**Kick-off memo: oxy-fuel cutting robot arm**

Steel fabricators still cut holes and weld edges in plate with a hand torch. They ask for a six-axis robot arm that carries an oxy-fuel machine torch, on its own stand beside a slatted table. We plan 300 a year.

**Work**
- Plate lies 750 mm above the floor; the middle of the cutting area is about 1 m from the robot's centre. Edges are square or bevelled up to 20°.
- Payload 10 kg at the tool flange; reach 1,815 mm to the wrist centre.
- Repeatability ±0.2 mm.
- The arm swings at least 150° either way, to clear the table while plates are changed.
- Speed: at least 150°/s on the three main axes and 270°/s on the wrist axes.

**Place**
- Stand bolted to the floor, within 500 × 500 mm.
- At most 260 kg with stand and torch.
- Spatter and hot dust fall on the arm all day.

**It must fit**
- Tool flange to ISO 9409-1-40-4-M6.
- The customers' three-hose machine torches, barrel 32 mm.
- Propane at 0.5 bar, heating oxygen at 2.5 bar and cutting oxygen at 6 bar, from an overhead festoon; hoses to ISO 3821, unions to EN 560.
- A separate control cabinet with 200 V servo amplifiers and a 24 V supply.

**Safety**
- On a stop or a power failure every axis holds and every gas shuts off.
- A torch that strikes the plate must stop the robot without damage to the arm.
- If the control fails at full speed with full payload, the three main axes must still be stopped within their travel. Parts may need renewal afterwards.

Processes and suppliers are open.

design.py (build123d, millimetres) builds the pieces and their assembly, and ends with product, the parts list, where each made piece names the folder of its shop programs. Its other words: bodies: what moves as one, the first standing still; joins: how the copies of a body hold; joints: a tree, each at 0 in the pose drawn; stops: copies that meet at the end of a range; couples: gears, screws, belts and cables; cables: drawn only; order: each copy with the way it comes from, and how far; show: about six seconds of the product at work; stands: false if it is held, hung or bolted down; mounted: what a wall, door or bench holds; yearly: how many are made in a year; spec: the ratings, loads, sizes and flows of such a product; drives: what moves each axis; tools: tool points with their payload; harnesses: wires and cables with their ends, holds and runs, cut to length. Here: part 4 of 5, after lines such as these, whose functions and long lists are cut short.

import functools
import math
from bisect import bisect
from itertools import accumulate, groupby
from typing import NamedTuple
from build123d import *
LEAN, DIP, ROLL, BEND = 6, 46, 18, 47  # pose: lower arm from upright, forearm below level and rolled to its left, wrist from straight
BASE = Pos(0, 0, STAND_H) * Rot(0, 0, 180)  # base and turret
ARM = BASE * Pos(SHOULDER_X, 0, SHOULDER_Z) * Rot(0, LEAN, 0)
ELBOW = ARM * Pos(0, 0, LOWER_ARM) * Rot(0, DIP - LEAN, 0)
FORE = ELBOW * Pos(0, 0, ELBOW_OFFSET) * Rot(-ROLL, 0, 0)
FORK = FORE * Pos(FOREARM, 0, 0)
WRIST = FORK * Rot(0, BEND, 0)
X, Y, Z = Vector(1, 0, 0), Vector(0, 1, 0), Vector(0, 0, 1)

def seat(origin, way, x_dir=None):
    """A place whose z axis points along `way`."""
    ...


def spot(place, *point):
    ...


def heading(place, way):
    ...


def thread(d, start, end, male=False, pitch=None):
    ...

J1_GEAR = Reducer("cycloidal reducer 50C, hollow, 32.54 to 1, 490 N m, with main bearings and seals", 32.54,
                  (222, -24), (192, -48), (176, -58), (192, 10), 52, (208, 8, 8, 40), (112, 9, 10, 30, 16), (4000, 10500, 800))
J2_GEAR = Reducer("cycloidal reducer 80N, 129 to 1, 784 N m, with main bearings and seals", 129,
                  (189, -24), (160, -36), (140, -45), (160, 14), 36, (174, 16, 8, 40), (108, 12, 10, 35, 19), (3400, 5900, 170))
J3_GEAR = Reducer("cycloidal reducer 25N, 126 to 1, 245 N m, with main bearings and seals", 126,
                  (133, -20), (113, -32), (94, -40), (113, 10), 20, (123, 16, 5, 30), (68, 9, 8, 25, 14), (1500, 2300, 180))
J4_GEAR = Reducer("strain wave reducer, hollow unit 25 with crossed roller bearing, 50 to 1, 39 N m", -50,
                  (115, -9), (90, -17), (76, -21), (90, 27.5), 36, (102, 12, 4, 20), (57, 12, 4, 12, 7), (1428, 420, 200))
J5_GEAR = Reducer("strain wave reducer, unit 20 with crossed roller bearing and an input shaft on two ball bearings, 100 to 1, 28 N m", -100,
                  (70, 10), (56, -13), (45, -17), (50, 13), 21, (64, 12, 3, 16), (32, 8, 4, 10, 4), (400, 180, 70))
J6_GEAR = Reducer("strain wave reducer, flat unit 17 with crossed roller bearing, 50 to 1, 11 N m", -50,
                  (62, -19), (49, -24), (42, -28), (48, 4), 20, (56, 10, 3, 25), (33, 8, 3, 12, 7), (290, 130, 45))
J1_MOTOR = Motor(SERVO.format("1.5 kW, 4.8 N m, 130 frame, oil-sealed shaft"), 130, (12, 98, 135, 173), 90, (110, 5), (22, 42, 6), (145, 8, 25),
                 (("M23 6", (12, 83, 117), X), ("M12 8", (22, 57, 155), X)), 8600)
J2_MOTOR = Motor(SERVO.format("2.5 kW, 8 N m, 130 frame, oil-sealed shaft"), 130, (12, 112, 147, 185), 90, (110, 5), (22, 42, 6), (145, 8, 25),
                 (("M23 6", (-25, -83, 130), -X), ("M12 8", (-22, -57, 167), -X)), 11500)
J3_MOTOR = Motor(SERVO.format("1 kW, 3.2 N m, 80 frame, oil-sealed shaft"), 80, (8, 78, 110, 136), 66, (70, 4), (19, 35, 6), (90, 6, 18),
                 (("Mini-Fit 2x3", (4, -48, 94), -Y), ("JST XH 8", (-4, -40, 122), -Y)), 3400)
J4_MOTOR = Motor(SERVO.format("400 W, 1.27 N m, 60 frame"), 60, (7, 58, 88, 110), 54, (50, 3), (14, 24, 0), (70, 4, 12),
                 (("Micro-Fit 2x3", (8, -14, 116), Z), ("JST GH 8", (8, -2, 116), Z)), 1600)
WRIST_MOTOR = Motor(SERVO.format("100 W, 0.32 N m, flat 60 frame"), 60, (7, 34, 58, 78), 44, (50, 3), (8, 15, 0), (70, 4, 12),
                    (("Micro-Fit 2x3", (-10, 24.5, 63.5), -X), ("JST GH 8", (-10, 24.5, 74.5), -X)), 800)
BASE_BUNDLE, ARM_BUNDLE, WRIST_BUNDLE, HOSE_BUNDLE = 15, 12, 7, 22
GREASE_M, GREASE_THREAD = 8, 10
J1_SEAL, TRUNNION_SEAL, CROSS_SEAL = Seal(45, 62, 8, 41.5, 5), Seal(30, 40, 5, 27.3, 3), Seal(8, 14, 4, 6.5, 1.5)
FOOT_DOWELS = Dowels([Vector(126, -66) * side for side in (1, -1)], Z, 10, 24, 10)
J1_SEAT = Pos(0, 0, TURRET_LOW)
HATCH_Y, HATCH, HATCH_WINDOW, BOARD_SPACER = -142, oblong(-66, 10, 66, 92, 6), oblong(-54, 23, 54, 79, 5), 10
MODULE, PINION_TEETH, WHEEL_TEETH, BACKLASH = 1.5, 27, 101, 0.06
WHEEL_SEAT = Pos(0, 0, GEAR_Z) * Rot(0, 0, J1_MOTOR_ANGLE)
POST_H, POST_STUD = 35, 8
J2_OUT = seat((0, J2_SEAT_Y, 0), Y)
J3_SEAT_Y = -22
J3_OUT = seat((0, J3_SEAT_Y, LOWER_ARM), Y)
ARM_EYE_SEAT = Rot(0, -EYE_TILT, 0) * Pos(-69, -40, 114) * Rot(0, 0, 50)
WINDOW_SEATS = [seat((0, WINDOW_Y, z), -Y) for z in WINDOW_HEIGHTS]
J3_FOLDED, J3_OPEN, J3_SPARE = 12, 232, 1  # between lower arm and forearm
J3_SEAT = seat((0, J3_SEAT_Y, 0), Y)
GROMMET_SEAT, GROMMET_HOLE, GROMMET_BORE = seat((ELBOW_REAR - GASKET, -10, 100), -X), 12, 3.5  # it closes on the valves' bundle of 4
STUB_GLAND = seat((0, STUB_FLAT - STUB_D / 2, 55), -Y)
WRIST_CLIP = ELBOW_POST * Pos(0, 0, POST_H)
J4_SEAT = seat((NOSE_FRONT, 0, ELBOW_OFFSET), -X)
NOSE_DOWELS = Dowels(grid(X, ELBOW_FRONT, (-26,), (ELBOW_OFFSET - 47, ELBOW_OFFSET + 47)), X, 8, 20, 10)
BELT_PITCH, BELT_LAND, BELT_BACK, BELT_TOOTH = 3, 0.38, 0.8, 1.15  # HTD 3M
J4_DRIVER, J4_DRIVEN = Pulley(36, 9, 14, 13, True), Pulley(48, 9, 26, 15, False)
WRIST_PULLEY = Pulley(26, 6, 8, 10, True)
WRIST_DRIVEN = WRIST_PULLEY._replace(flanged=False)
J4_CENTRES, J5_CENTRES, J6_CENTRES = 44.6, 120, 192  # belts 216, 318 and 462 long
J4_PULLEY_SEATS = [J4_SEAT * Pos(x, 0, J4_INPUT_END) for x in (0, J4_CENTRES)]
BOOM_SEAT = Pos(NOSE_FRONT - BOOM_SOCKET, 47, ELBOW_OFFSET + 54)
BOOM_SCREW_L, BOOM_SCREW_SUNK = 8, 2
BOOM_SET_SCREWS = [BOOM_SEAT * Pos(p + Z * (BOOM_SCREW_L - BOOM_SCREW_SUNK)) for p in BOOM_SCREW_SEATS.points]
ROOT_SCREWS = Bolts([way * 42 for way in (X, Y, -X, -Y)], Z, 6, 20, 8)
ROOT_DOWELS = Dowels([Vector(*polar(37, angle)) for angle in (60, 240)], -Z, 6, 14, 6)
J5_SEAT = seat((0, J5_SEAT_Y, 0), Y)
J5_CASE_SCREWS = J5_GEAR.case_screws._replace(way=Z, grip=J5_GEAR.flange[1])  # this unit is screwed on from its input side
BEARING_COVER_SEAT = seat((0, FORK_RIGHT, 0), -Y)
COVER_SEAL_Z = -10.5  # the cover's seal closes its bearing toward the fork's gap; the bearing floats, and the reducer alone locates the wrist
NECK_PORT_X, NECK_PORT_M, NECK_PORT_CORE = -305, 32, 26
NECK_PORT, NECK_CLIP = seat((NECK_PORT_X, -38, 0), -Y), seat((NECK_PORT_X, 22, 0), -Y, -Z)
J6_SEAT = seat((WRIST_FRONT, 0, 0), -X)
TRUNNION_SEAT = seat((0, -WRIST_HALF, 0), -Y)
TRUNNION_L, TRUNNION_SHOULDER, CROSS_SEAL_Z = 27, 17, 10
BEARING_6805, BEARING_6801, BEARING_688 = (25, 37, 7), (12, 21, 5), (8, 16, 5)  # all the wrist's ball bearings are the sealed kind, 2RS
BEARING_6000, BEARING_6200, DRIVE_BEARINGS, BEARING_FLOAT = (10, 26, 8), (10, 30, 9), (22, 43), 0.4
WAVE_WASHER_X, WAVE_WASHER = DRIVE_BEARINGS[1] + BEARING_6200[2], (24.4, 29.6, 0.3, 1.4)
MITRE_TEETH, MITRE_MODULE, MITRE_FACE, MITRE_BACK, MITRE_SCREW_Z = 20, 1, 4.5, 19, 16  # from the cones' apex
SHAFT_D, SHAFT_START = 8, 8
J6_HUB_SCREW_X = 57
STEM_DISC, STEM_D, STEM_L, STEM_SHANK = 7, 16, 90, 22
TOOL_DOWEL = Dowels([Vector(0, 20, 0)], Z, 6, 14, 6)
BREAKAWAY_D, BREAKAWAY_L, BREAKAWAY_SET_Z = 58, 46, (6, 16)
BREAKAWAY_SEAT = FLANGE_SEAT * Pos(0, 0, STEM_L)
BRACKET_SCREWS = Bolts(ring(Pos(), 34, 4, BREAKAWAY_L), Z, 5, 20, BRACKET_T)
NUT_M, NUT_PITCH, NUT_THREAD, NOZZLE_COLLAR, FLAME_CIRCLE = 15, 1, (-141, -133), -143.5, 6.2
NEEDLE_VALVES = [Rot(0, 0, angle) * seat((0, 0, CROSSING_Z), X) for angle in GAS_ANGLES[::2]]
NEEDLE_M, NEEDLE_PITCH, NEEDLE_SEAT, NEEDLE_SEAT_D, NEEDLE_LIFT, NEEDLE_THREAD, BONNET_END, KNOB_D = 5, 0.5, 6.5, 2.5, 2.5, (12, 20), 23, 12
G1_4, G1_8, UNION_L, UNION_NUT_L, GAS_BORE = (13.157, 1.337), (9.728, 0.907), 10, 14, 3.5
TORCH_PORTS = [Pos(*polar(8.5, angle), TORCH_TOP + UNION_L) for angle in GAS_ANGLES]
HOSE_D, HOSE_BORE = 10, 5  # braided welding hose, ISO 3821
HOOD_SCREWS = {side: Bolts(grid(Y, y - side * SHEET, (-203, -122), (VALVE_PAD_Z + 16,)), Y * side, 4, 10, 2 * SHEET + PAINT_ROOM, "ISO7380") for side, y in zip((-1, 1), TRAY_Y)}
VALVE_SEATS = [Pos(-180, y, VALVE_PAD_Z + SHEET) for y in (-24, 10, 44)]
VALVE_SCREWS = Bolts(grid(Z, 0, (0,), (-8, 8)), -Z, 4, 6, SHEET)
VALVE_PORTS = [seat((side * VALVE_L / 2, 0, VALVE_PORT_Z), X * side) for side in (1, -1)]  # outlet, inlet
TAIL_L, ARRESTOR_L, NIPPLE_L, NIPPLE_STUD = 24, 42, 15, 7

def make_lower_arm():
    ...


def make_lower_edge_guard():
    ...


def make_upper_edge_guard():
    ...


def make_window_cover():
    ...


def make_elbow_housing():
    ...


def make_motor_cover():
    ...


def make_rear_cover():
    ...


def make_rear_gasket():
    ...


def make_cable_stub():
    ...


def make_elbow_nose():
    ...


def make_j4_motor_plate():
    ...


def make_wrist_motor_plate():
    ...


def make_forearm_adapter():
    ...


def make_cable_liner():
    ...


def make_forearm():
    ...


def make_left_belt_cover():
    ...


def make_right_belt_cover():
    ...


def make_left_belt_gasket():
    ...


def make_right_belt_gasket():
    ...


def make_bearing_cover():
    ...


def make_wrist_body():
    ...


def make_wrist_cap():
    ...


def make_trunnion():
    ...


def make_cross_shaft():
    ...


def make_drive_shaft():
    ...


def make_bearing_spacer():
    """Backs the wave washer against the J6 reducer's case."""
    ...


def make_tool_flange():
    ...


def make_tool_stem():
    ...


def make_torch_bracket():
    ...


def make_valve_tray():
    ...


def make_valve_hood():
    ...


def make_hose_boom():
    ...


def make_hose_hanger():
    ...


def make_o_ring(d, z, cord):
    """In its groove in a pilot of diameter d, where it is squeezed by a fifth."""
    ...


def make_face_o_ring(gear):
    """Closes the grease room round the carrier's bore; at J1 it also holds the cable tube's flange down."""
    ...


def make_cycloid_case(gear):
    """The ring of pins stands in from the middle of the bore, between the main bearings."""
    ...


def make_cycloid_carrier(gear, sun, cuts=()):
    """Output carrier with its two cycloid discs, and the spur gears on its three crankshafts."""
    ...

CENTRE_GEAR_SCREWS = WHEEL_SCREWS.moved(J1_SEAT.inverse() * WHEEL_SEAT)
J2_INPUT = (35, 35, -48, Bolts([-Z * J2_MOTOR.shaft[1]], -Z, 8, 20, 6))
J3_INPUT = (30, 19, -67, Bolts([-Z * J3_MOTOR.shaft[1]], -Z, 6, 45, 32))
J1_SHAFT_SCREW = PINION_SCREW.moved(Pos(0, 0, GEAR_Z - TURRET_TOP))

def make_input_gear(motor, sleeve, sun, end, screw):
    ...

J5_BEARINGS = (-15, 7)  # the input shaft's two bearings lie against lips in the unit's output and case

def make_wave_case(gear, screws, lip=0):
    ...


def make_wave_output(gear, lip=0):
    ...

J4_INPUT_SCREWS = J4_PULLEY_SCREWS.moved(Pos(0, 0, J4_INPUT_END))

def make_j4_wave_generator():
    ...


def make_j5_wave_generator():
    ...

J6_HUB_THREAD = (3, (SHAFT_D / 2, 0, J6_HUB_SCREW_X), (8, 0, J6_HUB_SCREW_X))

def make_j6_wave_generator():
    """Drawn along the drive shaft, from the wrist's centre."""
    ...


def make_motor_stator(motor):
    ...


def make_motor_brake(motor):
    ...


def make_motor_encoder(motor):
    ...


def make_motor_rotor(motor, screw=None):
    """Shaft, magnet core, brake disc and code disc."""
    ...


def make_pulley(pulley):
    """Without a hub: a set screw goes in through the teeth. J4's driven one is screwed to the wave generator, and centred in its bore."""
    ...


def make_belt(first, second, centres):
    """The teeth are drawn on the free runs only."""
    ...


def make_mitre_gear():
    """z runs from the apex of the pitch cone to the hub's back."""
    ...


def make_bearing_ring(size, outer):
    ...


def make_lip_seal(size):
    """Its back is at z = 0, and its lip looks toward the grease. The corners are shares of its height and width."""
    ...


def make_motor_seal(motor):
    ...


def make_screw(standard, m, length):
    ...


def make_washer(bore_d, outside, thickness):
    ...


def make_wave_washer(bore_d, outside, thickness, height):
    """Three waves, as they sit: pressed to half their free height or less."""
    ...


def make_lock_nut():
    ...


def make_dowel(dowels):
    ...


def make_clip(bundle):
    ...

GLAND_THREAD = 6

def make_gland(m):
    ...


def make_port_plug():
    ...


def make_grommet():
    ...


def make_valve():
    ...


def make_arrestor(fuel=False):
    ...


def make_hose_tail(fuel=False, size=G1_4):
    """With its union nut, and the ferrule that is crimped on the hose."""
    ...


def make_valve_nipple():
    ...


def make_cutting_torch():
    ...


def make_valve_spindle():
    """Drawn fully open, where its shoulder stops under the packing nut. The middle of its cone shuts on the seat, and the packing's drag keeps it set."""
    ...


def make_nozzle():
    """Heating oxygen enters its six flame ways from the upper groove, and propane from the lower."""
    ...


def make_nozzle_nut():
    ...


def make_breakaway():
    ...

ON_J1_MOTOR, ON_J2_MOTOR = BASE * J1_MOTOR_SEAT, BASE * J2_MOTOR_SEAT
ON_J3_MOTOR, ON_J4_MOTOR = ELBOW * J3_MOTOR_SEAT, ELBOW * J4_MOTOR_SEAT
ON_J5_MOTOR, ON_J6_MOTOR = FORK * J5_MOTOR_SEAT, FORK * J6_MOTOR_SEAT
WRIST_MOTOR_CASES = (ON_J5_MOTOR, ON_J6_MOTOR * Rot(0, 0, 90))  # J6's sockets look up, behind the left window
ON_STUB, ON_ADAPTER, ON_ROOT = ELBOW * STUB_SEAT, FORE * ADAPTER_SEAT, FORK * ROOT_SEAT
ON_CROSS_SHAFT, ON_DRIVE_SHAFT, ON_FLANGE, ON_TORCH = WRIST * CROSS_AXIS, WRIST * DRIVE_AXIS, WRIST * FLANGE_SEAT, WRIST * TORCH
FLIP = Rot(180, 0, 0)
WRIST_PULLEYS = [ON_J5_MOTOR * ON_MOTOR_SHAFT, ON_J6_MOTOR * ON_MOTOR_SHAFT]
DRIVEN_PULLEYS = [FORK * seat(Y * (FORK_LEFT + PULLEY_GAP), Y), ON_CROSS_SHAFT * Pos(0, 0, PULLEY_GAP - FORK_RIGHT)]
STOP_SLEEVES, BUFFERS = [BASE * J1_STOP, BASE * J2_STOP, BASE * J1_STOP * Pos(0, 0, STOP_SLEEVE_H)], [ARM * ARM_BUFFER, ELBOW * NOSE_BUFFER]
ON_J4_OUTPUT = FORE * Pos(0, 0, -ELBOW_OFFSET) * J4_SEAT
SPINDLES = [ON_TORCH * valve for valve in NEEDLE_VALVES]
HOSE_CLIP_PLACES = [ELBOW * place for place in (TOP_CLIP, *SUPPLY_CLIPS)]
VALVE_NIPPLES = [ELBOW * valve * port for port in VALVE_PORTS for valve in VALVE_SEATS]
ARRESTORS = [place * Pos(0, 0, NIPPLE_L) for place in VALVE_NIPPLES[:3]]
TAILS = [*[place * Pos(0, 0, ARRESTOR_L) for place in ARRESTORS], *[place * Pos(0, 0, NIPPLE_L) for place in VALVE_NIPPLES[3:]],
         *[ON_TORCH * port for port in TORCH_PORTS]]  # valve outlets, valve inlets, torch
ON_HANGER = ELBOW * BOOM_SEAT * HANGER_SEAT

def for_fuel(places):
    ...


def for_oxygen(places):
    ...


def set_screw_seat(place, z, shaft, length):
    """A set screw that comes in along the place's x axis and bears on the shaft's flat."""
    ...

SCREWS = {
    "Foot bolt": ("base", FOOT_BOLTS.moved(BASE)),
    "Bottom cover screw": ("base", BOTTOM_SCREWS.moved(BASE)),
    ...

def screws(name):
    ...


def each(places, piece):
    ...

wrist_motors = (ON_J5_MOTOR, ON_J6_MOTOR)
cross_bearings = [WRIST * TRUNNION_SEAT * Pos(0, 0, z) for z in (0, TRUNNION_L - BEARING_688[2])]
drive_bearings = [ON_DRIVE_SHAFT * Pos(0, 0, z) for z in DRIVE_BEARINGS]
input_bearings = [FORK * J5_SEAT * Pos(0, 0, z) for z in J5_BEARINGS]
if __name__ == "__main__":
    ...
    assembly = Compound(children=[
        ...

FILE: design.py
        ARM * J2_OUT * make_cycloid_carrier(J2_GEAR, J2_INPUT[1]),  # J2 reducer carrier-1
        ARM * J2_OUT * make_face_o_ring(J2_GEAR),  # J2 reducer face O-ring-1
        ON_J2_MOTOR * make_input_gear(J2_MOTOR, *J2_INPUT),  # J2 input gear-1
        ON_J2_MOTOR * make_motor_stator(J2_MOTOR),  # J2 motor stator-1
        ON_J2_MOTOR * make_motor_brake(J2_MOTOR),  # J2 motor brake-1
        ON_J2_MOTOR * make_motor_encoder(J2_MOTOR),  # J2 motor encoder-1
        ON_J2_MOTOR * make_motor_rotor(J2_MOTOR, J2_INPUT[3]),  # J2 motor rotor-1
        ON_J2_MOTOR * make_o_ring(J2_MOTOR.pilot[0], -2, 1.5),  # J2 motor O-ring-1
        ON_J2_MOTOR * make_motor_seal(J2_MOTOR),  # J2 motor seal-1
        ARM * make_lower_arm(),  # Lower arm-1
        *each([ARM * place for place in WINDOW_SEATS], make_window_cover()),  # Window cover
        ARM * make_lower_edge_guard(),  # Lower edge guard-1
        ARM * make_upper_edge_guard(),  # Upper edge guard-1

        ARM * J3_OUT * make_cycloid_carrier(J3_GEAR, J3_INPUT[1]),  # J3 reducer carrier-1
        ARM * J3_OUT * make_face_o_ring(J3_GEAR),  # J3 reducer face O-ring-1
        ELBOW * J3_SEAT * make_cycloid_case(J3_GEAR),  # J3 reducer case-1
        ELBOW * J3_SEAT * make_o_ring(J3_GEAR.pilot[0], 5, 2),  # J3 reducer O-ring-1
        ON_J3_MOTOR * make_input_gear(J3_MOTOR, *J3_INPUT),  # J3 input gear-1
        ON_J3_MOTOR * make_motor_stator(J3_MOTOR),  # J3 motor stator-1
        ON_J3_MOTOR * make_motor_brake(J3_MOTOR),  # J3 motor brake-1
        ON_J3_MOTOR * make_motor_encoder(J3_MOTOR),  # J3 motor encoder-1
        ON_J3_MOTOR * make_motor_rotor(J3_MOTOR, J3_INPUT[3]),  # J3 motor rotor-1
        ON_J3_MOTOR * make_o_ring(J3_MOTOR.pilot[0], -2, 1.5),  # J3 motor O-ring-1
        ON_J3_MOTOR * make_motor_seal(J3_MOTOR),  # J3 motor seal-1
        ELBOW * make_elbow_housing(),  # Elbow housing-1
        ELBOW * make_motor_cover(),  # Motor cover-1
        ELBOW * make_rear_cover(),  # Rear cover-1
        ELBOW * make_rear_gasket(),  # Rear gasket-1
        ELBOW * GROMMET_SEAT * make_grommet(),  # Grommet-1
        ON_STUB * make_cable_stub(),  # Cable stub-1
        ON_STUB * STUB_GLAND * make_gland(25),  # Stub gland-1
        *each((ELBOW * WRIST_CLIP, FORK * NECK_CLIP), make_clip(WRIST_BUNDLE)),  # Wrist clip
        *each(NOSE_DOWELS.moved(ELBOW).places(), make_dowel(NOSE_DOWELS)),  # Nose dowel
        ELBOW * make_elbow_nose(),  # Elbow nose-1

        ELBOW * J4_SEAT * make_wave_case(J4_GEAR, J4_GEAR.case_screws),  # J4 reducer case-1
        ON_J4_OUTPUT * make_wave_output(J4_GEAR),  # J4 reducer output-1
        ELBOW * J4_SEAT * make_j4_wave_generator(),  # J4 wave generator-1
        ELBOW * J4_PULLEY_SEATS[0] * make_pulley(J4_DRIVEN),  # J4 driven pulley-1
        ELBOW * J4_PULLEY_SEATS[1] * make_pulley(J4_DRIVER),  # J4 motor pulley-1
        set_screw_seat(ELBOW * J4_PULLEY_SEATS[1], J4_DRIVER.width / 2, J4_DRIVER.bore, 8) * make_screw("ISO4026", 3, 8),  # J4 pulley set screw-1
        ELBOW * J4_PULLEY_SEATS[0] * make_belt(J4_DRIVEN, J4_DRIVER, J4_CENTRES),  # J4 belt-1
        ON_J4_MOTOR * make_j4_motor_plate(),  # J4 motor plate-1
        ON_J4_MOTOR * make_motor_stator(J4_MOTOR),  # J4 motor stator-1
        ON_J4_MOTOR * make_motor_brake(J4_MOTOR),  # J4 motor brake-1
        ON_J4_MOTOR * make_motor_encoder(J4_MOTOR),  # J4 motor encoder-1
        ON_J4_MOTOR * make_motor_rotor(J4_MOTOR),  # J4 motor rotor-1
        ON_ADAPTER * make_forearm_adapter(),  # Forearm adapter-1
        ON_ADAPTER * make_cable_liner(),  # Cable liner-1

        FORK * make_forearm(),  # Forearm-1
        *each(ROOT_DOWELS.moved(ON_ROOT).places(), make_dowel(ROOT_DOWELS)),  # Root dowel
        FORK * NECK_PORT * make_port_plug(),  # Port plug-1
        *each(wrist_motors, make_wrist_motor_plate()),  # Wrist motor plate
        *each(WRIST_MOTOR_CASES, make_motor_stator(WRIST_MOTOR)),  # Wrist motor stator
        *each(WRIST_MOTOR_CASES, make_motor_brake(WRIST_MOTOR)),  # Wrist motor brake
        *each(WRIST_MOTOR_CASES, make_motor_encoder(WRIST_MOTOR)),  # Wrist motor encoder
        *each(wrist_motors, make_motor_rotor(WRIST_MOTOR)),  # Wrist motor rotor
        *each(WRIST_PULLEYS, make_pulley(WRIST_PULLEY)),  # Wrist pulley
        *each(DRIVEN_PULLEYS, make_pulley(WRIST_DRIVEN)),  # Wrist driven pulley
        *each([set_screw_seat(place, WRIST_PULLEY.width / 2, SHAFT_D, 6) for place in WRIST_PULLEYS + DRIVEN_PULLEYS], make_screw("ISO4026", 3, 6)),  # Pulley set screw
        WRIST_PULLEYS[0] * make_belt(WRIST_PULLEY, WRIST_DRIVEN, J5_CENTRES),  # J5 belt-1
        WRIST_PULLEYS[1] * make_belt(WRIST_PULLEY, WRIST_DRIVEN, J6_CENTRES),  # J6 belt-1
        FORK * make_left_belt_gasket(),  # Left belt gasket-1
        FORK * make_right_belt_gasket(),  # Right belt gasket-1
        FORK * make_left_belt_cover(),  # Left belt cover-1
        FORK * make_right_belt_cover(),  # Right belt cover-1
        FORK * J5_SEAT * make_wave_case(J5_GEAR, J5_CASE_SCREWS, J5_BEARINGS[1] + BEARING_6801[2]),  # J5 reducer case-1
        WRIST * J5_SEAT * make_wave_output(J5_GEAR, J5_BEARINGS[0]),  # J5 reducer output-1
        FORK * J5_SEAT * make_j5_wave_generator(),  # J5 wave generator-1
        *each(input_bearings, make_bearing_ring(BEARING_6801, True)),  # J5 input bearing outer ring
        *each(input_bearings, make_bearing_ring(BEARING_6801, False)),  # J5 input bearing inner ring
        FORK * BEARING_COVER_SEAT * make_bearing_cover(),  # Bearing cover-1
        FORK * BEARING_COVER_SEAT * FLIP * make_bearing_ring(BEARING_6805, True),  # Trunnion bearing outer ring-1
        FORK * BEARING_COVER_SEAT * FLIP * make_bearing_ring(BEARING_6805, False),  # Trunnion bearing inner ring-1
        FORK * BEARING_COVER_SEAT * Pos(0, 0, COVER_SEAL_Z - TRUNNION_SEAL.width) * make_lip_seal(TRUNNION_SEAL),  # Trunnion seal-1

        WRIST * make_wrist_body(),  # Wrist body-1
        WRIST * TRUNNION_SEAT * make_trunnion(),  # Trunnion-1
        ON_CROSS_SHAFT * make_cross_shaft(),  # Cross shaft-1
        WRIST * TRUNNION_SEAT * Pos(0, 0, CROSS_SEAL_Z) * FLIP * make_lip_seal(CROSS_SEAL),  # Cross shaft seal-1
        *each(cross_bearings, make_bearing_ring(BEARING_688, True)),  # Cross bearing outer ring
        *each(cross_bearings, make_bearing_ring(BEARING_688, False)),  # Cross bearing inner ring

        WRIST * TRUNNION_SEAT * Pos(0, 0, TRUNNION_L) * make_washer(8.1, 10, 1.5),  # Shim ring-1
        ON_DRIVE_SHAFT * make_drive_shaft(),  # Drive shaft-1
        drive_bearings[0] * make_bearing_ring(BEARING_6000, True),  # Drive bearing outer ring-1
        drive_bearings[0] * make_bearing_ring(BEARING_6000, False),  # Drive bearing inner ring-1
        drive_bearings[1] * make_bearing_ring(BEARING_6200, True),  # Floating bearing outer ring-1
        drive_bearings[1] * make_bearing_ring(BEARING_6200, False),  # Floating bearing inner ring-1
        ON_DRIVE_SHAFT * Pos(0, 0, WAVE_WASHER_X) * make_wave_washer(*WAVE_WASHER),  # Wave washer-1
        ON_DRIVE_SHAFT * make_bearing_spacer(),  # Bearing spacer-1
        *each((ON_CROSS_SHAFT, ON_DRIVE_SHAFT), make_mitre_gear()),  # Mitre gear
        *each([set_screw_seat(place, z, SHAFT_D, 4) for place, z in ((ON_CROSS_SHAFT, MITRE_SCREW_Z), (ON_DRIVE_SHAFT, MITRE_SCREW_Z), (ON_DRIVE_SHAFT, J6_HUB_SCREW_X))],
              make_screw("ISO4026", 3, 4)),  # Hub set screw
        WRIST * J6_SEAT * make_wave_case(J6_GEAR, J6_GEAR.case_screws),  # J6 reducer case-1
        WRIST * J6_SEAT * make_wave_output(J6_GEAR),  # J6 reducer output-1
        ON_DRIVE_SHAFT * make_j6_wave_generator(),  # J6 wave generator-1
        WRIST * seat((0, 0, 0), X) * make_wrist_cap(),  # Wrist cap-1
        ON_FLANGE * make_tool_flange(),  # Tool flange-1

        ON_FLANGE * TOOL_DOWEL.places()[0] * make_dowel(TOOL_DOWEL),  # Dowel-1
        ON_FLANGE * make_tool_stem(),  # Tool stem-1
        WRIST * BREAKAWAY_SEAT * make_breakaway(),  # Breakaway mount-1
        *each([set_screw_seat(WRIST * BREAKAWAY_SEAT, z, STEM_D, 12) for z in BREAKAWAY_SET_Z], make_screw("ISO4026", 6, 12)),  # Stem set screw
        WRIST * make_torch_bracket(),  # Torch bracket-1
        ON_TORCH * make_cutting_torch(),  # Cutting torch-1
        *each(SPINDLES, make_valve_spindle()),  # Valve spindle
        ON_TORCH * make_nozzle(),  # Nozzle-1
        ON_TORCH * make_nozzle_nut(),  # Nozzle nut-1
        ELBOW * make_valve_tray(),  # Valve tray-1
        ELBOW * make_valve_hood(),  # Valve hood-1
        *each([ELBOW * seat(p, -bolts.way) for bolts in HOOD_SCREWS.values() for p in bolts.points], make_lock_nut()),  # Hood nut
        *each([ELBOW * place for place in VALVE_SEATS], make_valve()),  # Gas valve
        *each(for_oxygen(VALVE_NIPPLES), make_valve_nipple()),  # Oxygen nipple
        *each(for_fuel(VALVE_NIPPLES), make_valve_nipple()),  # Fuel nipple
        *each(for_oxygen(ARRESTORS), make_arrestor()),  # Flashback arrestor
        ARRESTORS[0] * make_arrestor(fuel=True),  # Fuel flashback arrestor-1
        *each(for_oxygen(TAILS[:6]), make_hose_tail()),  # Hose tail
        *each(for_fuel(TAILS[:6]), make_hose_tail(fuel=True)),  # Fuel hose tail
        *each(TAILS[7:], make_hose_tail(size=G1_8)),  # Torch tail
        TAILS[6] * make_hose_tail(fuel=True, size=G1_8),  # Fuel torch tail-1
        *each(HOSE_CLIP_PLACES, make_clip(HOSE_BUNDLE)),  # Hose clip
        ELBOW * BOOM_SEAT * make_hose_boom(),  # Hose boom-1
        ON_HANGER * make_hose_hanger(),  # Hose hanger-1
        *each([ELBOW * place for place in BOOM_SET_SCREWS], make_screw("ISO4026", 5, BOOM_SCREW_L)),  # Boom set screw

        *screws("Foot bolt"),  # Foot bolt
        *screws("Bottom cover screw"),  # Bottom cover screw
        *screws("Board screw"),  # Board screw
        *screws("Connector plate screw"),  # Connector plate screw
        *screws("Power socket screw"),  # Power socket screw
        *screws("Socket screw"),  # Socket screw
        *screws("Earth screw"),  # Earth screw
        *screws("Base earth screw"),  # Base earth screw
        *screws("Deck plug"),  # Deck plug
        *screws("Hatch screw"),  # Hatch screw
        *screws("Board spacer screw"),  # Board spacer screw
        *screws("Base clip screw"),  # Base clip screw
        *screws("J1 carrier screw"),  # J1 carrier screw
        *screws("J1 case screw"),  # J1 case screw
        *screws("J1 wheel screw"),  # J1 wheel screw
        *screws("J1 shaft screw"),  # J1 shaft screw
        *screws("J1 motor screw"),  # J1 motor screw
        *screws("J1 drain plug"),  # J1 drain plug
        *screws("J2 drain plug"),  # J2 drain plug
        *screws("J2 case screw"),  # J2 case screw
        *screws("J2 shaft screw"),  # J2 shaft screw
        *screws("J2 motor screw"),  # J2 motor screw
        *screws("J1 vent plug"),  # J1 vent plug
        *screws("J2 vent plug"),  # J2 vent plug
        *screws("Post clip screw"),  # Post clip screw
        *screws("J2 carrier screw"),  # J2 carrier screw
        *screws("J3 carrier screw"),  # J3 carrier screw
        *screws("Arm clip screw"),  # Arm clip screw
        *screws("Arm earth screw"),  # Arm earth screw
        *screws("Arm buffer screw"),  # Arm buffer screw
        *screws("Window cover screw"),  # Window cover screw
        *screws("J3 case screw"),  # J3 case screw
        *screws("J3 shaft screw"),  # J3 shaft screw
        *screws("J3 motor screw"),  # J3 motor screw
        *screws("J3 drain plug"),  # J3 drain plug
        *screws("J3 buffer screw"),  # J3 buffer screw
        *screws("Motor cover screw"),  # Motor cover screw
        *screws("Rear cover screw"),  # Rear cover screw
        *screws("Stub screw"),  # Stub screw
        *screws("Elbow clip screw"),  # Elbow clip screw
        *screws("Nose screw"),  # Nose screw
        *screws("J4 case screw"),  # J4 case screw
        *screws("J4 pulley screw"),  # J4 pulley screw
        *screws("J4 motor screw"),  # J4 motor screw
        *screws("J4 plate screw"),  # J4 plate screw
        *screws("Valve screw"),  # Valve screw
        *screws("Tray screw"),  # Tray screw
        *screws("Left hood screw"),  # Left hood screw
        *screws("Right hood screw"),  # Right hood screw
        *screws("Top clip screw"),  # Top clip screw
        *screws("Supply clip screw"),  # Supply clip screw
        *screws("J4 output screw"),  # J4 output screw
        *screws("Root screw"),  # Root screw
        *screws("Neck clip screw"),  # Neck clip screw
        *screws("J5 case screw"),  # J5 case screw
        *screws("J5 motor screw"),  # J5 motor screw
        *screws("J6 motor screw"),  # J6 motor screw
        *screws("J5 plate screw"),  # J5 plate screw
        *screws("J6 plate screw"),  # J6 plate screw
        *screws("Bearing cover screw"),  # Bearing cover screw
        *screws("Left cover screw"),  # Left cover screw
        *screws("Right cover screw"),  # Right cover screw
        *screws("J5 output screw"),  # J5 output screw
        *screws("Trunnion screw"),  # Trunnion screw
        *screws("Wrist drain plug"),  # Wrist drain plug
        *screws("J6 case screw"),  # J6 case screw
        *screws("J6 output screw"),  # J6 output screw
        *screws("Tool screw"),  # Tool screw
        *screws("Bracket screw"),  # Bracket screw
        *screws("Torch clamp screw"),  # Torch clamp screw
    ])


# ================================================================ Pieces
PAINT, BASE_PAINT, STAND_PAINT, BLACK = "#c4bec0 paint", "#8d949b paint", "#33383b paint", "black paint"
A356, AL6061, S235, S355, DC01, C45 = "aluminium A356", "aluminium 6061-T6", "mild steel S235", "structural steel S355", "steel DC01", "steel C45"
MADE = {
    "Stand top": (S235, BASE_PAINT), "Stand foot": (S235, STAND_PAINT), "Stand leg": (S235, STAND_PAINT), "Stand brace": (S235, STAND_PAINT),
    "Base": ("ductile iron", BASE_PAINT), "J1 stop pin": (S355, "blackened steel"), "Bottom cover": (DC01, "zinc steel"), "Connector plate": (DC01, "zinc steel"),
    "Connector gasket": ("foam", "black rubber"), "Encoder board": ("FR4", "green"), "Cable tube": (C45, "bright steel"),
    "Hatch": (DC01, BASE_PAINT), "Hatch gasket": ("foam", "black rubber"), "Cable bush": ("acetal (POM)", "white plastic"), "Stop pin": ("alloy steel 42CrMo4", "blackened steel"),
    "Turret": ("ductile iron", PAINT), "J1 wheel": ("alloy steel 42CrMo4", "bright steel"), "J1 pinion": ("case-hardening steel 16MnCr5", "bright steel"),
    "Lower arm": ("ductile iron", PAINT), "Window cover": (DC01, PAINT), "Lower edge guard": ("PA12", "black plastic"), "Upper edge guard": ("PA12", "black plastic"),
    "Elbow housing": (A356, PAINT), "Motor cover": (A356, PAINT), "Rear cover": (DC01, PAINT), "Rear gasket": ("foam", "black rubber"),
    "Cable stub": (AL6061, PAINT), "Elbow nose": (A356, PAINT), "J4 motor plate": (DC01, "zinc steel"),
    "Forearm adapter": (AL6061, PAINT), "Cable liner": ("acetal (POM)", "white plastic"), "Forearm": (A356, PAINT), "Wrist motor plate": (DC01, "zinc steel"),
    "Left belt gasket": ("foam", "black rubber"), "Right belt gasket": ("foam", "black rubber"), "Wrist cap": (AL6061, PAINT),
    "Left belt cover": (A356, PAINT), "Right belt cover": (A356, PAINT), "Bearing cover": (AL6061, "aluminium"),
    "Wrist body": (A356, PAINT), "Trunnion": (C45, "bright steel"), "Cross shaft": (C45, "bright steel"), "Drive shaft": (C45, "bright steel"),
    "Bearing spacer": (C45, "bright steel"), "Tool flange": (C45, "nickel"), "Tool stem": (C45, "blackened steel"), "Torch bracket": (AL6061, "aluminium"),
    "Valve tray": (DC01, PAINT), "Valve hood": (DC01, PAINT), "Hose boom": (S355, STAND_PAINT), "Hose hanger": (S355, STAND_PAINT),
}
PIECES = {name: {"folder": name.lower().replace(" ", "_"), "material": material, "finish": finish} for name, (material, finish) in MADE.items()}


def buy(name, bought, material, finish, grams, threads=()):
    PIECES[name] = {"bought": bought, "material": material, "finish": finish, "grams": grams, **({"threads": list(threads)} if threads else {})}


def union_stub(end, size=G1_4):
    return thread(size[0], end - Z * UNION_L, end, True, size[1])


def union_thread(size=G1_4):
    return thread(size[0], Z * (1 - UNION_L), Vector(), pitch=size[1])


for name, (_, bolts) in SCREWS.items():
    PIECES[name] = {"bought": f"{bolts.standard} M{bolts.m}x{bolts.length}", **({"finish": "zinc steel"} if "plug" in name or "earth" in name.lower() else {})}
for name, bought in {"Foot washer": "ISO7089 M16", "J4 pulley set screw": "ISO4026 M3x8", "Pulley set screw": "ISO4026 M3x6", "Hub set screw": "ISO4026 M3x4",
                     "Stem set screw": "ISO4026 M6x12", "Boom set screw": f"ISO4026 M5x{BOOM_SCREW_L}", "Hood nut": "ISO10511 M4"}.items():
    PIECES[name] = {"bought": bought}
for name, dowels in {"Dowel": TOOL_DOWEL, "Foot dowel": FOOT_DOWELS, "Nose dowel": NOSE_DOWELS, "Root dowel": ROOT_DOWELS}.items():
    PIECES[name] = {"bought": f"ISO2338 {dowels.d}x{dowels.length}"}
for name, bought in {"Trunnion bearing": "BEARING 6805", "Cross bearing": "BEARING 688", "Drive bearing": "BEARING 6000", "Floating bearing": "BEARING 6200"}.items():
    PIECES.update({f"{name} {race} ring": {"bought": bought} for race in ("outer", "inner")})
for race, grams in (("outer", 60), ("inner", 43)):
    buy(f"Centre bearing {race} ring", "thin section bearing 60 x 78 x 10, radial, 11.4 kN", "bearing steel", "ground steel", grams)
    buy(f"J1 input bearing {race} ring", J1_GEAR.bought, "bearing steel", "ground steel", grams)
    buy(f"J5 input bearing {race} ring", J5_GEAR.bought, "bearing steel", "ground steel", 3)

for name, motor, screw in (("J1", J1_MOTOR, J1_SHAFT_SCREW), ("J2", J2_MOTOR, J2_INPUT[3]), ("J3", J3_MOTOR, J3_INPUT[3]), ("J4", J4_MOTOR, None), ("Wrist", WRIST_MOTOR, None)):
    buy(f"{name} motor stator", motor.bought, "steel", BLACK, 0.58 * motor.grams)
    buy(f"{name} motor brake", motor.bought, "steel", BLACK, 0.18 * motor.grams)
    buy(f"{name} motor encoder", motor.bought, "aluminium", "#2e2a30 paint", 0.04 * motor.grams)
    buy(f"{name} motor rotor", motor.bought, "steel", "bright steel", 0.2 * motor.grams, screw.threads() if screw else ())
    if screw:
        buy(f"{name} motor O-ring", motor.bought, "rubber NBR", "black rubber", 1)
        buy(f"{name} motor seal", motor.bought, "rubber NBR", "black rubber", 8)
for name, gear in (("J1", J1_GEAR), ("J2", J2_GEAR), ("J3", J3_GEAR)):
    buy(f"{name} reducer case", gear.bought, "alloy steel", "grey steel", gear.grams[0])
    buy(f"{name} reducer carrier", gear.bought, "alloy steel", "bright steel", gear.grams[1], gear.output_screws.threads())
    buy(f"{name} reducer O-ring", gear.bought, "rubber NBR", "black rubber", 2)
    buy(f"{name} reducer face O-ring", gear.bought, "rubber NBR", "black rubber", 0.5)
for name, gear, finish in (("J4", J4_GEAR, "grey steel"), ("J5", J5_GEAR, "grey steel"), ("J6", J6_GEAR, PAINT)):
    buy(f"{name} reducer case", gear.bought, "alloy steel", finish, gear.grams[0])
    buy(f"{name} reducer output", gear.bought, "bearing steel", "bright steel", gear.grams[1], gear.output_screws.threads())
for name, gear, threads in (("J1 centre gear", J1_GEAR, CENTRE_GEAR_SCREWS.threads()), ("J2 input gear", J2_GEAR, ()), ("J3 input gear", J3_GEAR, ()),
                            ("J4 wave generator", J4_GEAR, J4_INPUT_SCREWS.threads()), ("J5 wave generator", J5_GEAR, ()), ("J6 wave generator", J6_GEAR, [thread(*J6_HUB_THREAD)])):
    buy(name, gear.bought, "alloy steel", "bright steel", gear.grams[2], threads)
for name, pulley, grams in (("J4 driven pulley", J4_DRIVEN, 38), ("J4 motor pulley", J4_DRIVER, 25), ("Wrist pulley", WRIST_PULLEY, 11), ("Wrist driven pulley", WRIST_DRIVEN, 9)):
    set_screw = [thread(3, (pulley.bore / 2, 0, pulley.width / 2), (pulley.r - 2, 0, pulley.width / 2))] if pulley is not J4_DRIVEN else ()
    buy(name, f"timing pulley HTD 3M, {pulley.teeth} teeth, {pulley.belt} mm belt, {'two' if pulley.flanged else 'no'} flanges, bore {pulley.bore}", "aluminium 6061", "aluminium", grams, set_screw)
for name, width, length in (("J4 belt", 9, 216), ("J5 belt", 6, 318), ("J6 belt", 6, 462)):
    buy(name, f"timing belt round-tooth 3 mm, {width} wide, endless, {length} long, {length // BELT_PITCH} teeth", "rubber", "black rubber", 5)
    PIECES[name]["flexible"] = True
for name, m, grams in (("Turret gland", 32, 95), ("Stub gland", 25, 55)):
    buy(name, f"brass cable gland M{m} x 1.5 with an O-ring and a split sealing insert", "brass", "nickel", grams, [thread(m, (0, 0, 0), (0, 0, -GLAND_THREAD), True)])
for name, bundle in (("Base clip", BASE_BUNDLE), ("Harness clip", ARM_BUNDLE), ("Wrist clip", WRIST_BUNDLE), ("Hose clip", HOSE_BUNDLE)):
    buy(name, f"cushioned steel cable clamp for a bundle of {bundle} mm, one M5 screw", "zinc steel", "zinc steel", 8)
buy("Mitre gear", "mitre gear, module 1, 20 teeth, bore 8, induction hardened", C45, "blackened steel", 15, [thread(3, (SHAFT_D / 2, 0, MITRE_SCREW_Z), (8, 0, MITRE_SCREW_Z))])
for name, size, form, grams in (("Lip seal", J1_SEAL, "A", 25), ("Trunnion seal", TRUNNION_SEAL, "AS with dust lip", 5), ("Cross shaft seal", CROSS_SEAL, "A", 1)):
    buy(name, f"rotary shaft seal {size.shaft} x {size.outside} x {size.width}, type {form}, nbr", "rubber", "black rubber", grams)
buy("Pinion washer", "hardened shaft end washer 8.4 x 28 x 4", "steel", "blackened steel", 18)
buy("Earth lock washer", "toothed lock washer DIN 6797 A 4.3", "spring steel", "zinc steel", 0.11)
buy("Board spacer", "hexagon spacer M3 x 10, threaded through", "brass", "nickel", 2, [thread(3, (0, 0, 0), (0, 0, BOARD_SPACER))])
buy("Shim ring", "inner ring spacer 8 x 10 x 1.5", "spring steel", "bright steel", 0.2)
buy("Stop buffer", "polyurethane stop buffer 40 x 26 x 25, 95 Shore A, on a steel base, for two M5", "polyurethane", "black rubber", 45)
buy("Stop sleeve", "polyurethane bush 25 x 39 x 20, 90 Shore A", "polyurethane", "black rubber", 17)
buy("Port O-ring", "O-ring 11 x 2, NBR 70", "rubber NBR", "black rubber", 0.2)
buy("Wave washer", "wave spring washer for bearing 6200, 29.6 x 24.4 x 0.3, 3.2 high when free, 40 N", "spring steel", "bright steel", 0.52)
buy("Centre wave washer", "wave spring washer for a bearing of 78, 77.5 x 70 x 0.8, 5.3 high when free, 120 N", "spring steel", "bright steel", 5.5)
PIECES["Wave washer"]["flexible"] = PIECES["Centre wave washer"]["flexible"] = True
buy("Power socket", "heavy-duty bulkhead socket, size 16B, modular: three 8-pole modules 400 V 16 A, one 25-pole 50 V 4 A, two earth terminals, IP65", "aluminium", "grey paint", 240)
buy("Socket", "heavy-duty bulkhead socket, size 10B, insert with 42 contacts 250 V 10 A and earth, IP65", "aluminium", "grey paint", 160)
buy("Port plug", f"brass blanking plug M{NECK_PORT_M} x 1.5 with an O-ring", "brass", "nickel", 60, [thread(NECK_PORT_M, (0, 0, 0), (0, 0, -GLAND_THREAD), True)])
buy("Grommet", f"rubber grommet for a {GROMMET_HOLE} mm hole, bore {GROMMET_BORE}", "rubber", "black rubber", 1)
buy("Eye bolt", "eye bolt DIN580 M10, 230 kg, steel C15E, zinc-plated", "forged steel C15E", "zinc steel", 93, [thread(10, (0, 0, 0), (0, 0, -17), True)])
buy("Grease nipple", "grease nipple M8, DIN 71412 A, straight", "zinc steel", "zinc steel", 4, [thread(GREASE_M, (0, 0, 0), (0, 0, -5.5), True)])
buy("Clip post", "hexagon standoff M5 x 35, male and female", "zinc steel", "zinc steel", 22,
    [thread(5, (0, 0, 0), (0, 0, -POST_STUD), True), thread(5, (0, 0, POST_H), (0, 0, POST_H - 12))])
buy("Gas valve", "2/2 solenoid valve G1/8 for oxygen and fuel gas, normally closed, 24 V 6 W, 10 bar", "brass", BLACK, 210,
    [*VALVE_SCREWS.threads(), *[thread(G1_8[0], port.position, spot(port, 0, 0, -NIPPLE_STUD - 1), pitch=G1_8[1]) for port in VALVE_PORTS]])
for nipple, arrestor, tails, hand in (("Oxygen nipple", "Flashback arrestor", ("Hose tail", "Torch tail"), "right-hand for oxygen"),
                                      ("Fuel nipple", "Fuel flashback arrestor", ("Fuel hose tail", "Fuel torch tail"), "left-hand for fuel gas")):
    buy(nipple, f"brass double nipple, G1/8 to EN 560 G1/4 {hand}", "brass", "brass", 18, [thread(G1_8[0], Vector(), -Z * NIPPLE_STUD, True, G1_8[1]), union_stub(Z * NIPPLE_L)])
    buy(arrestor, f"flashback arrestor with non-return valve, ISO 5175-1, G1/4 {hand}", "brass", "brass", 75, [union_thread(), union_stub(Z * ARRESTOR_L)])
    for tail, size, union, grams in zip(tails, (G1_4, G1_8), ("G1/4", "G1/8"), (22, 14)):
        buy(tail, f"hose tail for a hose of {HOSE_D} x {HOSE_BORE} with crimp ferrule and union nut, EN 560 {union} {hand}", "brass", "brass", grams, [union_thread(size)])
MACHINE_TORCH = "three-hose machine cutting torch for nozzle-mix nozzles, ISO 5172, barrel 32, with non-return valves, two needle valves and its nozzle nut"
buy("Cutting torch", MACHINE_TORCH, "brass", "brass", 470,
    [thread(NUT_M, Z * NUT_THREAD[0], Z * NUT_THREAD[1], True, NUT_PITCH), *[union_stub(port.position, G1_8) for port in TORCH_PORTS],
     *[thread(NEEDLE_M, *[spot(valve, 0, 0, z) for z in NEEDLE_THREAD[::-1]], pitch=NEEDLE_PITCH) for valve in NEEDLE_VALVES]])
buy("Valve spindle", MACHINE_TORCH, "brass", "brass", 6, [thread(NEEDLE_M, Z * NEEDLE_THREAD[1], Z * (NEEDLE_THREAD[0] + NEEDLE_LIFT), True, NEEDLE_PITCH)])
buy("Nozzle nut", MACHINE_TORCH, "brass", "brass", 10, [thread(NUT_M, Z * NUT_THREAD[1], Z * NUT_THREAD[0], pitch=NUT_PITCH)])
buy("Nozzle", "three-cone nozzle-mix cutting nozzle for propane, jet 1.5", "copper", "copper", 12)
buy("Breakaway mount", "spring breakaway torch mount 58 x 46, trips at 12 N m, with a normally closed switch on an M8 socket", "aluminium", "aluminium", 380,
    [*BRACKET_SCREWS.threads(), *[thread(6, (STEM_D / 2, 0, z), (r, 0, z)) for z, r in zip(BREAKAWAY_SET_Z, (20, BREAKAWAY_D / 2))]])


# ================================================================ Bodies, joints and drives
def one(*names):
    return [name if name[-2] == "-" else f"{name}-1" for name in names]


def copies(name, last, first=1):
    return [f"{name}-{k}" for k in range(first, last + 1)]


def motor_case(name, copy=1):
    return [f"{name} motor {part}-{copy}" for part in ("stator", "brake", "encoder", "O-ring", "seal") if f"{name} motor {part}" in PIECES]


def bearing(name, copy=1):
    return [f"{name} bearing {race} ring-{copy}" for race in ("outer", "inner")]


BODIES = {
    "base": one("Base", "J1 reducer carrier", "J1 reducer face O-ring", "J1 input bearing outer ring"),
    "turret": [*one("Turret", "J1 reducer case", "J1 reducer O-ring", "Centre bearing outer ring", "Lip seal", "Eye bolt", "J2 reducer case", "J2 reducer O-ring",
                    "Centre wave washer", "Stop pin", "Stop sleeve-2", "Turret gland", "Clip post", "Harness clip"), *motor_case("J1"), *motor_case("J2"), *copies("Grease nipple", 2)],
    "J1 input": one("J1 centre gear", "J1 wheel", "Centre bearing inner ring", "J1 input bearing inner ring"),
    "J1 rotor": one("J1 motor rotor", "J1 pinion", "Pinion washer"),
    "J2 rotor": one("J2 motor rotor", "J2 input gear"),
    "lower arm": [*one("Lower arm", "J2 reducer carrier", "J2 reducer face O-ring", "J3 reducer carrier", "J3 reducer face O-ring",
                       "Eye bolt-2", "Lower edge guard", "Upper edge guard", "Earth lock washer-4", "Stop buffer-1"), *copies("Window cover", 2), *copies("Harness clip", 3, 2)],
    "elbow": [*one("Elbow housing", "J3 reducer case", "J3 reducer O-ring", "Motor cover", "Rear cover", "Rear gasket", "Grommet", "Cable stub", "Stub gland", "Wrist clip",
                   "Elbow nose", "J4 reducer case", "J4 belt", "J4 motor plate", "Valve tray", "Valve hood", "Hose clip-1", "Hose boom", "Hose hanger", "Grease nipple-3",
                   "Harness clip-4", "Clip post-2", "Stop buffer-2"),
              *motor_case("J3"), *motor_case("J4"), *copies("Nose dowel", 2), *copies("Gas valve", 3), *copies("Oxygen nipple", 4), *copies("Fuel nipple", 2),
              *copies("Hood nut", 4), *copies("Hose tail", 4), *copies("Fuel hose tail", 2), *copies("Hose clip", 3, 2), *copies("Boom set screw", 2),
              "Fuel flashback arrestor-1", *copies("Flashback arrestor", 2)],
    "J3 rotor": one("J3 motor rotor", "J3 input gear"),
    "J4 rotor": one("J4 motor rotor", "J4 motor pulley", "J4 pulley set screw"),
    "J4 input": one("J4 wave generator", "J4 driven pulley"),
    "forearm": [*one("Forearm", "Forearm adapter", "Cable liner", "J4 reducer output", "Wrist clip-2", "Port plug", "J5 belt", "J6 belt", "Left belt cover", "Right belt cover",
                     "Left belt gasket", "Right belt gasket", "J5 reducer case", "Bearing cover", "Trunnion bearing outer ring", "Trunnion seal"),
                *motor_case("Wrist", 1), *motor_case("Wrist", 2), *copies("Wrist motor plate", 2), *copies("Root dowel", 2), "J5 input bearing outer ring-2"],
    "J5 rotor": one("Wrist motor rotor-1", "Wrist pulley-1", "Pulley set screw-1"),
    "J5 input": [*one("J5 wave generator", "Wrist driven pulley-1", "Pulley set screw-3"), *copies("J5 input bearing inner ring", 2)],
    "wrist": [*one("Wrist body", "J5 reducer output", "Trunnion", "Trunnion bearing inner ring", "J5 input bearing outer ring", "Wave washer", "Bearing spacer", "J6 reducer case"),
              *copies("Cross bearing outer ring", 2), *one("Drive bearing outer ring", "Floating bearing outer ring", "Cross shaft seal", "Grease nipple-4", "Wrist cap")],
    "J6 rotor": one("Wrist motor rotor-2", "Wrist pulley-2", "Pulley set screw-2"),
    "J6 cross shaft": [*one("Cross shaft", "Mitre gear-1", "Hub set screw-1", "Shim ring", "Wrist driven pulley-2", "Pulley set screw-4"), *copies("Cross bearing inner ring", 2)],
    "J6 input": one("Drive shaft", "Mitre gear-2", "Hub set screw-2", "Hub set screw-3", "J6 wave generator", "Drive bearing inner ring", "Floating bearing inner ring"),
    "tool": [*one("Tool flange", "J6 reducer output", "Dowel", "Tool stem", "Breakaway mount", "Torch bracket", "Cutting torch", "Nozzle", "Nozzle nut",
                  "Fuel torch tail"), *copies("Stem set screw", 2), *copies("Torch tail", 2)],
    "fuel knob": ["Valve spindle-1"],
    "oxygen knob": ["Valve spindle-2"],
}
for name, (link, bolts) in SCREWS.items():
    BODIES[link] += copies(name, len(bolts.points))


def hinge(name, on, moves, place, way, travel=None):
    return {"name": name, "type": "hinge", "on": on, "moves": moves, "at": place.position, "axis": heading(place, way), **({"range": travel} if travel else {})}


ELBOW_OPENING = 90 - DIP + LEAN  # between lower arm and forearm, as drawn
NEEDLE_SHUT = -360 * NEEDLE_LIFT / NEEDLE_PITCH
JOINTS = [
    hinge("J1", "base", "turret", BASE * J1_SEAT, Z, [-167, 167]),
    hinge("J2", "turret", "lower arm", ARM, Y, [-90 - LEAN, 145 - LEAN]),
    hinge("J3", "lower arm", "elbow", ELBOW * Pos(0, J3_SEAT_Y, 0), -Y, [J3_FOLDED - ELBOW_OPENING, J3_OPEN - ELBOW_OPENING]),
    hinge("J4", "elbow", "forearm", ELBOW * J4_SEAT, -Z, [ROLL - 180, ROLL + 180]),
    hinge("J5", "forearm", "wrist", FORK, Y, [-125 - BEND, 125 - BEND]),
    hinge("J6", "wrist", "tool", WRIST * J6_SEAT, -Z, [-360, 360]),
    hinge("J1 input", "turret", "J1 input", BASE * WHEEL_SEAT, Z),
    hinge("J1 rotor", "turret", "J1 rotor", ON_J1_MOTOR, Z),
    hinge("J2 rotor", "turret", "J2 rotor", ON_J2_MOTOR, Z),
    hinge("J3 rotor", "elbow", "J3 rotor", ON_J3_MOTOR, Z),
    hinge("J4 input", "elbow", "J4 input", ELBOW * J4_SEAT, -Z),
    hinge("J4 rotor", "elbow", "J4 rotor", ON_J4_MOTOR, -Z),
    hinge("J5 input", "forearm", "J5 input", FORK * J5_SEAT, Z),
    hinge("J5 rotor", "forearm", "J5 rotor", ON_J5_MOTOR, -Z),
    hinge("J6 input", "wrist", "J6 input", ON_DRIVE_SHAFT, Z),
    hinge("J6 cross shaft", "wrist", "J6 cross shaft", ON_CROSS_SHAFT, Z),
    hinge("J6 rotor", "forearm", "J6 rotor", ON_J6_MOTOR, -Z),
    *[{**hinge(f"{gas} valve", "tool", f"{gas} knob", place * Pos(0, 0, NEEDLE_THREAD[1]), Z, [NEEDLE_SHUT, 0]), "type": "screw", "pitch": NEEDLE_PITCH,
       "holds_by": [spindle, "Cutting torch-1"]} for gas, spindle, place in zip(("fuel", "oxygen"), copies("Valve spindle", 2), SPINDLES)],
]
NEEDLE_STOPS = [{"joint": joint["name"], "at": end, "between": joint["holds_by"]} for joint in JOINTS if joint["type"] == "screw" for end in joint["range"]]  # seat and packing nut


def couple(follows, drive, follower, driver, **how):
    return {"follows": follows, "drive": drive, "between": one(follower, driver), **how}


COUPLES = [
    couple("J1 input", "J1", "J1 centre gear", "J1 reducer carrier", ratio=-J1_GEAR.ratio, unit=True),
    couple("J1 rotor", "J1 input", "J1 pinion", "J1 wheel", ratio=-WHEEL_TEETH / PINION_TEETH),
    couple("J2 rotor", "J2", "J2 input gear", "J2 reducer carrier", ratio=J2_GEAR.ratio, unit=True),
    couple("J3 rotor", "J3", "J3 input gear", "J3 reducer carrier", ratio=J3_GEAR.ratio, unit=True),
    couple("J4 input", "J4", "J4 wave generator", "J4 reducer output", ratio=J4_GEAR.ratio, unit=True),
    couple("J4 rotor", "J4 input", "J4 motor pulley", "J4 driven pulley", belt="J4 belt-1"),
    couple("J5 input", "J5", "J5 wave generator", "J5 reducer output", ratio=J5_GEAR.ratio, unit=True),
    couple("J5 rotor", "J5 input", "Wrist pulley-1", "Wrist driven pulley-1", belt="J5 belt-1"),
    couple("J6 input", "J6", "J6 wave generator", "J6 reducer output", ratio=J6_GEAR.ratio, unit=True),
    couple("J6 cross shaft", "J6 input", "Mitre gear-1", "Mitre gear-2", ratio=-1),
    couple("J6 rotor", "J6 cross shaft", "Wrist pulley-2", "Wrist driven pulley-2", belt="J6 belt-1"),
]


def drive(joint, motor, copy, rated, peak, speed):
    return {"joint": joint, "by": [f"{motor} motor {part}-{copy}" for part in ("stator", "rotor")], "rated": rated, "peak": peak, "speed": speed, "brake": True}


# Rated: the less of the reducer's and the motor's through its gearing. Peak: the reducer's starting torque over 1.3.
DRIVES = [drive("J1", "J1", 1, 460, 940, 180), drive("J2", "J2", 1, 784, 1500, 175), drive("J3", "J3", 1, 245, 470, 190),
          drive("J4", "J4", 1, 39, 75, 375), drive("J5", "Wrist", 1, 22, 43, 300), {**drive("J6", "Wrist", 2, 11, 17, 480), "with": "J5"}]


# ================================================================ Order of assembly
def put(names, place=None, way=None, travel=60):
    names = [name if name[0] == "@" else one(name)[0] for name in ([names] if isinstance(names, str) else names)]
    return {"put": names, **({"from": heading(place, way), "travel": travel} if way is not None else {})}


def screw_in(name, reach=10):
    bolts = SCREWS[name][1]
    return {"put": copies(name, len(bolts.points)), "from": bolts.way, "travel": bolts.length + reach}


def from_the_side(name, bolts, place, lift):
    """Pieces of a bolt circle with something above them: each comes in toward the circle's axis, then down into its hole."""
    outward = [(p - place.position).project_to_plane(Plane((0, 0, 0), z_dir=bolts.way)).normalized() for p in bolts.points]
    return [{"put": [f"{name}-{k}"], "path": [bolts.way * lift, way * 150]} for k, way in enumerate(outward, 1)]


def group(name, *steps):
    return {"group": name, "steps": list(steps)}


def motor_unit(name, copy=1):
    return [*motor_case(name, copy), f"{name} motor rotor-{copy}"]


def cycloid_unit(name):
    return [f"{name} reducer {part}" for part in ("case", "carrier", "O-ring", "face O-ring")]


def wave_unit(name):
    return [f"{name} reducer case", f"{name} reducer output", f"{name} wave generator"]


def pulley_steps(pulley, set_screw, place):
    return [put(pulley, place, Z, 20), put(f"Pulley set screw-{set_screw}", place, X, 15)]


def hang_belt(name, pulley, behind):
    """The loop goes over the motor's pulley, and is drawn in between its flanges from behind."""
    return {"put": one(name), "path": [heading(pulley, behind * 20), heading(pulley, Z * 20)]}


def wrist_motor_group(axis, copy, place):
    return group(f"{axis} motor", put(motor_unit("Wrist", copy)), put(f"Wrist motor plate-{copy}", place, -Z, 25), screw_in(f"{axis} motor screw", 80),
                 *pulley_steps(f"Wrist pulley-{copy}", copy, WRIST_PULLEYS[copy - 1]), hang_belt(f"{axis} belt", WRIST_PULLEYS[copy - 1], -X))


# Screws go in with medium thread locker. Machined joint faces that have no gasket or O-ring get liquid sealant.
ORDER = [
    put("Base"), screw_in("Deck plug", 60), screw_in("J1 drain plug"), put("Cable bush", BASE, Z, 80), put("Port O-ring", BASE, Z, 80),
    put("J1 stop pin", BASE, Z, 45), put("Stop sleeve-1", BASE, Z, 50), put("Stop sleeve-3", BASE, Z, 30),
    group("J1 reducer", put([*cycloid_unit("J1"), *bearing("J1 input"), "J1 centre gear"]), put("J1 wheel", BASE, Z), screw_in("J1 wheel screw", 25), put(bearing("Centre"), BASE, Z, 20)),
    group("turret", put("Turret"), put("Lip seal", BASE, -Z, 100), put("Centre wave washer", BASE, -Z, 100), put("@J1 reducer", BASE, -Z, 100), screw_in("J1 case screw", 40),
          put("Cable tube", BASE, -Z, 160)),
    put("@turret", BASE, Z, 170), screw_in("J1 carrier screw", 90),
    put("Base clip", BASE, -Z, 100), screw_in("Base clip screw", 90), put("Earth lock washer-3", BASE, -X), screw_in("Base earth screw", 50),
    put("Connector gasket", BASE, -X, 20),
    group("J1 motor", put(motor_unit("J1")), put("J1 pinion", BASE, -Z), put("Pinion washer", BASE, -Z, 20), screw_in("J1 shaft screw")),
    put("Turret gland", BASE, Z, 30), put("@J1 motor", BASE, Z, 80), screw_in("J1 motor screw", 170),
    put(cycloid_unit("J2"), BASE, -Y), screw_in("J2 case screw", 30),
    group("J2 motor", put(motor_unit("J2")), put("J2 input gear", BASE, -Y), screw_in("J2 shaft screw")),
    put("@J2 motor", BASE, Y, 150), screw_in("J2 motor screw", 180),
    put("Stop pin", BASE, -Y), put("Stop sleeve-2", BASE, -Y),
    put(["Clip post-1", *copies("Grease nipple", 2), "Eye bolt-1"], BASE, Z, 30), screw_in("J1 vent plug"), screw_in("J2 vent plug"),
    put("Harness clip-1", BASE, Z, 20), screw_in("Post clip screw", 20),
    put("Lower arm", ARM, -Y, 60), screw_in("J2 carrier screw", 30), screw_in("J2 drain plug"), screw_in("J3 drain plug"), put("Eye bolt-2", ARM * ARM_EYE_SEAT, Z, 25),
    put([*copies("Harness clip", 3, 2), "Earth lock washer-4", "Lower edge guard", "Upper edge guard"], ARM, -Y), screw_in("Arm clip screw", 40), screw_in("Arm earth screw", 40),
    put("Stop buffer-1", BUFFERS[0], Z, 30), screw_in("Arm buffer screw", 30),

    group("J3 motor", put(motor_unit("J3")), put("J3 input gear", ELBOW, -Y), screw_in("J3 shaft screw")),

    group("J4 motor", put(motor_unit("J4")), put("J4 motor plate", ELBOW, X, 30), screw_in("J4 motor screw", 110),
          put("J4 motor pulley", ELBOW, X, 30), put("J4 pulley set screw", ELBOW, Y, 20), hang_belt("J4 belt", ELBOW * J4_PULLEY_SEATS[1] * FLIP, X)),
    group("nose", put("Elbow nose"), put(wave_unit("J4"), ELBOW, X), screw_in("J4 case screw", 20),
          put("J4 driven pulley", ELBOW, -X, 40), screw_in("J4 pulley screw", 20), put("@J4 motor", ELBOW, -X, 40), screw_in("J4 plate screw")),
    group("elbow", put("Elbow housing"), put(cycloid_unit("J3"), ELBOW, -Y, 70), screw_in("J3 case screw", 30),
          *[{"put": [name], "path": [heading(ELBOW, Y * lift), heading(ELBOW, -X * 130)]} for name, lift in (("Harness clip-4", 30), ("Clip post-2", 30), ("Wrist clip-1", 10))],
          screw_in("Elbow clip screw", 140),
          put("@J3 motor", ELBOW, Y, 120), screw_in("J3 motor screw", 130), put("Grease nipple-3", ELBOW, -Z, 20), put(copies("Nose dowel", 2), ELBOW, X, 20),
          put("Cable stub", ELBOW, -Y, 20), screw_in("Stub screw", 90), put("@nose", ELBOW, X, 180), screw_in("Nose screw", 70),
          put("Stop buffer-2", BUFFERS[1], Z, 30), screw_in("J3 buffer screw", 30)),
    put("@elbow", ELBOW, Y, 100), screw_in("J3 carrier screw", 20), put("Stub gland", ON_STUB * STUB_GLAND, Z, 15),
    put("Forearm adapter", FORE, X, 30), screw_in("J4 output screw"), put("Cable liner", FORE, X, 100),

    group("cross shaft", put("Cross shaft"), put("Mitre gear-1", ON_CROSS_SHAFT, -Z, 20), put("Hub set screw-1", ON_CROSS_SHAFT, X, 10), put(bearing("Cross", 1), WRIST, -Y)),
    group("trunnion", put("Trunnion"), put("Cross shaft seal", WRIST, Y, 25), put("@cross shaft", WRIST, Y), put(bearing("Cross", 2), WRIST, -Y, 25)),
    group("bearing cover", put("Bearing cover"), put(bearing("Trunnion"), FORK, Y, 25), put("Trunnion seal", FORK, Y, 15)),  # pressed on by its inner ring, through the cover's opening
    group("drive shaft", put("Drive shaft"), put(bearing("Drive"), WRIST, -X), put("Mitre gear-2", WRIST, -X, 20), put("Hub set screw-2", ON_DRIVE_SHAFT, X, 10),
          put(bearing("Floating"), WRIST, X), put("Wave washer", WRIST, X), put("Bearing spacer", WRIST, X)),
    group("J6 reducer", put(wave_unit("J6")), put("@drive shaft", WRIST, -X, 20), put("Hub set screw-3", ON_DRIVE_SHAFT, X, 10)),
    wrist_motor_group("J5", 1, ON_J5_MOTOR), wrist_motor_group("J6", 2, ON_J6_MOTOR),
    group("forearm", put("Forearm"), put(copies("Root dowel", 2), FORK, -X, 20),
          {"put": ["Wrist clip-2"], "path": [heading(FORK, move) for move in (-Y * 10, X * (-205 - NECK_PORT_X), Y * 60)]}, screw_in("Neck clip screw", 70),
          put("Wrist body", WRIST, X, 90),
          put([*wave_unit("J5"), *bearing("J5 input", 1), *bearing("J5 input", 2)], FORK, Y, 40), screw_in("J5 case screw"), screw_in("J5 output screw", 70),
          put("@trunnion", FORK, -Y), screw_in("Trunnion screw", 40), put("@bearing cover", FORK, -Y, 30), screw_in("Bearing cover screw"),
          put("@J6 reducer", WRIST, X, 70), screw_in("J6 case screw"), put("Tool flange", WRIST, X, 15), screw_in("J6 output screw"),
          put("Wrist cap", WRIST, X, 45), put("Grease nipple-4", WRIST, -Z, 20), screw_in("Wrist drain plug"),
          put("Shim ring", FORK, -Y, 20), *[step for k, place in enumerate(DRIVEN_PULLEYS, 1) for step in pulley_steps(f"Wrist driven pulley-{k}", k + 2, place)],
          put("@J5 motor", FORK, Y, 90), screw_in("J5 plate screw"), put("@J6 motor", FORK, -Y, 90), screw_in("J6 plate screw")),
    put("@forearm", FORE, X, 40), *from_the_side("Root screw", ROOT_SCREWS.moved(ON_ROOT), ON_ROOT, 25), put("Port plug", FORK, -Y, 15),

    group("valves", put("Valve tray"), put(copies("Gas valve", 3), ELBOW, Z, 30), screw_in("Valve screw"),
          *[put([f"{fuel}-{k}", *copies(oxygen, 2 * k, 2 * k - 1)], ELBOW, way, 15)
            for fuel, oxygen, ways in (("Fuel nipple", "Oxygen nipple", (X, -X)), ("Fuel flashback arrestor", "Flashback arrestor", (X,)), ("Fuel hose tail", "Hose tail", (X, -X)))
            for k, way in enumerate(ways, 1)]),
    put("@valves", ELBOW, Z, 30), screw_in("Tray screw", 30),
    group("rear cover", put("Rear cover"), put("Grommet", ELBOW, -X, 15)),
    put("Rear gasket", ELBOW, -X), put("@rear cover", ELBOW, -X), screw_in("Rear cover screw"),
    put("Motor cover", ELBOW, Y, 120), screw_in("Motor cover screw", 110),
    put(copies("Window cover", 2), ARM, -Y, 20), screw_in("Window cover screw"),
    put("Left belt gasket", FORK, Y, 25), put("Left belt cover", FORK, Y, 25), screw_in("Left cover screw"),
    put("Right belt gasket", FORK, -Y, 25), put("Right belt cover", FORK, -Y, 25), screw_in("Right cover screw"),
    group("hatch", put("Hatch"), screw_in("Board spacer screw"), put(copies("Board spacer", 4), BASE, Y, 15), put("Encoder board", BASE, Y, 15), screw_in("Board screw", 20)),
    group("connector plate", put("Connector plate"), put(["Power socket", "Socket"], BASE, -X, 30), screw_in("Power socket screw", 30), screw_in("Socket screw", 30),
          put(copies("Earth lock washer", 2), BASE, X, 10), screw_in("Earth screw")),
    put("@connector plate", BASE, -X, 130), screw_in("Connector plate screw"),
    put("Hatch gasket", BASE, -Y, 20), put("@hatch", BASE, -Y, 45), screw_in("Hatch screw"),
    put("Bottom cover", BASE, -Z, 20), screw_in("Bottom cover screw"),
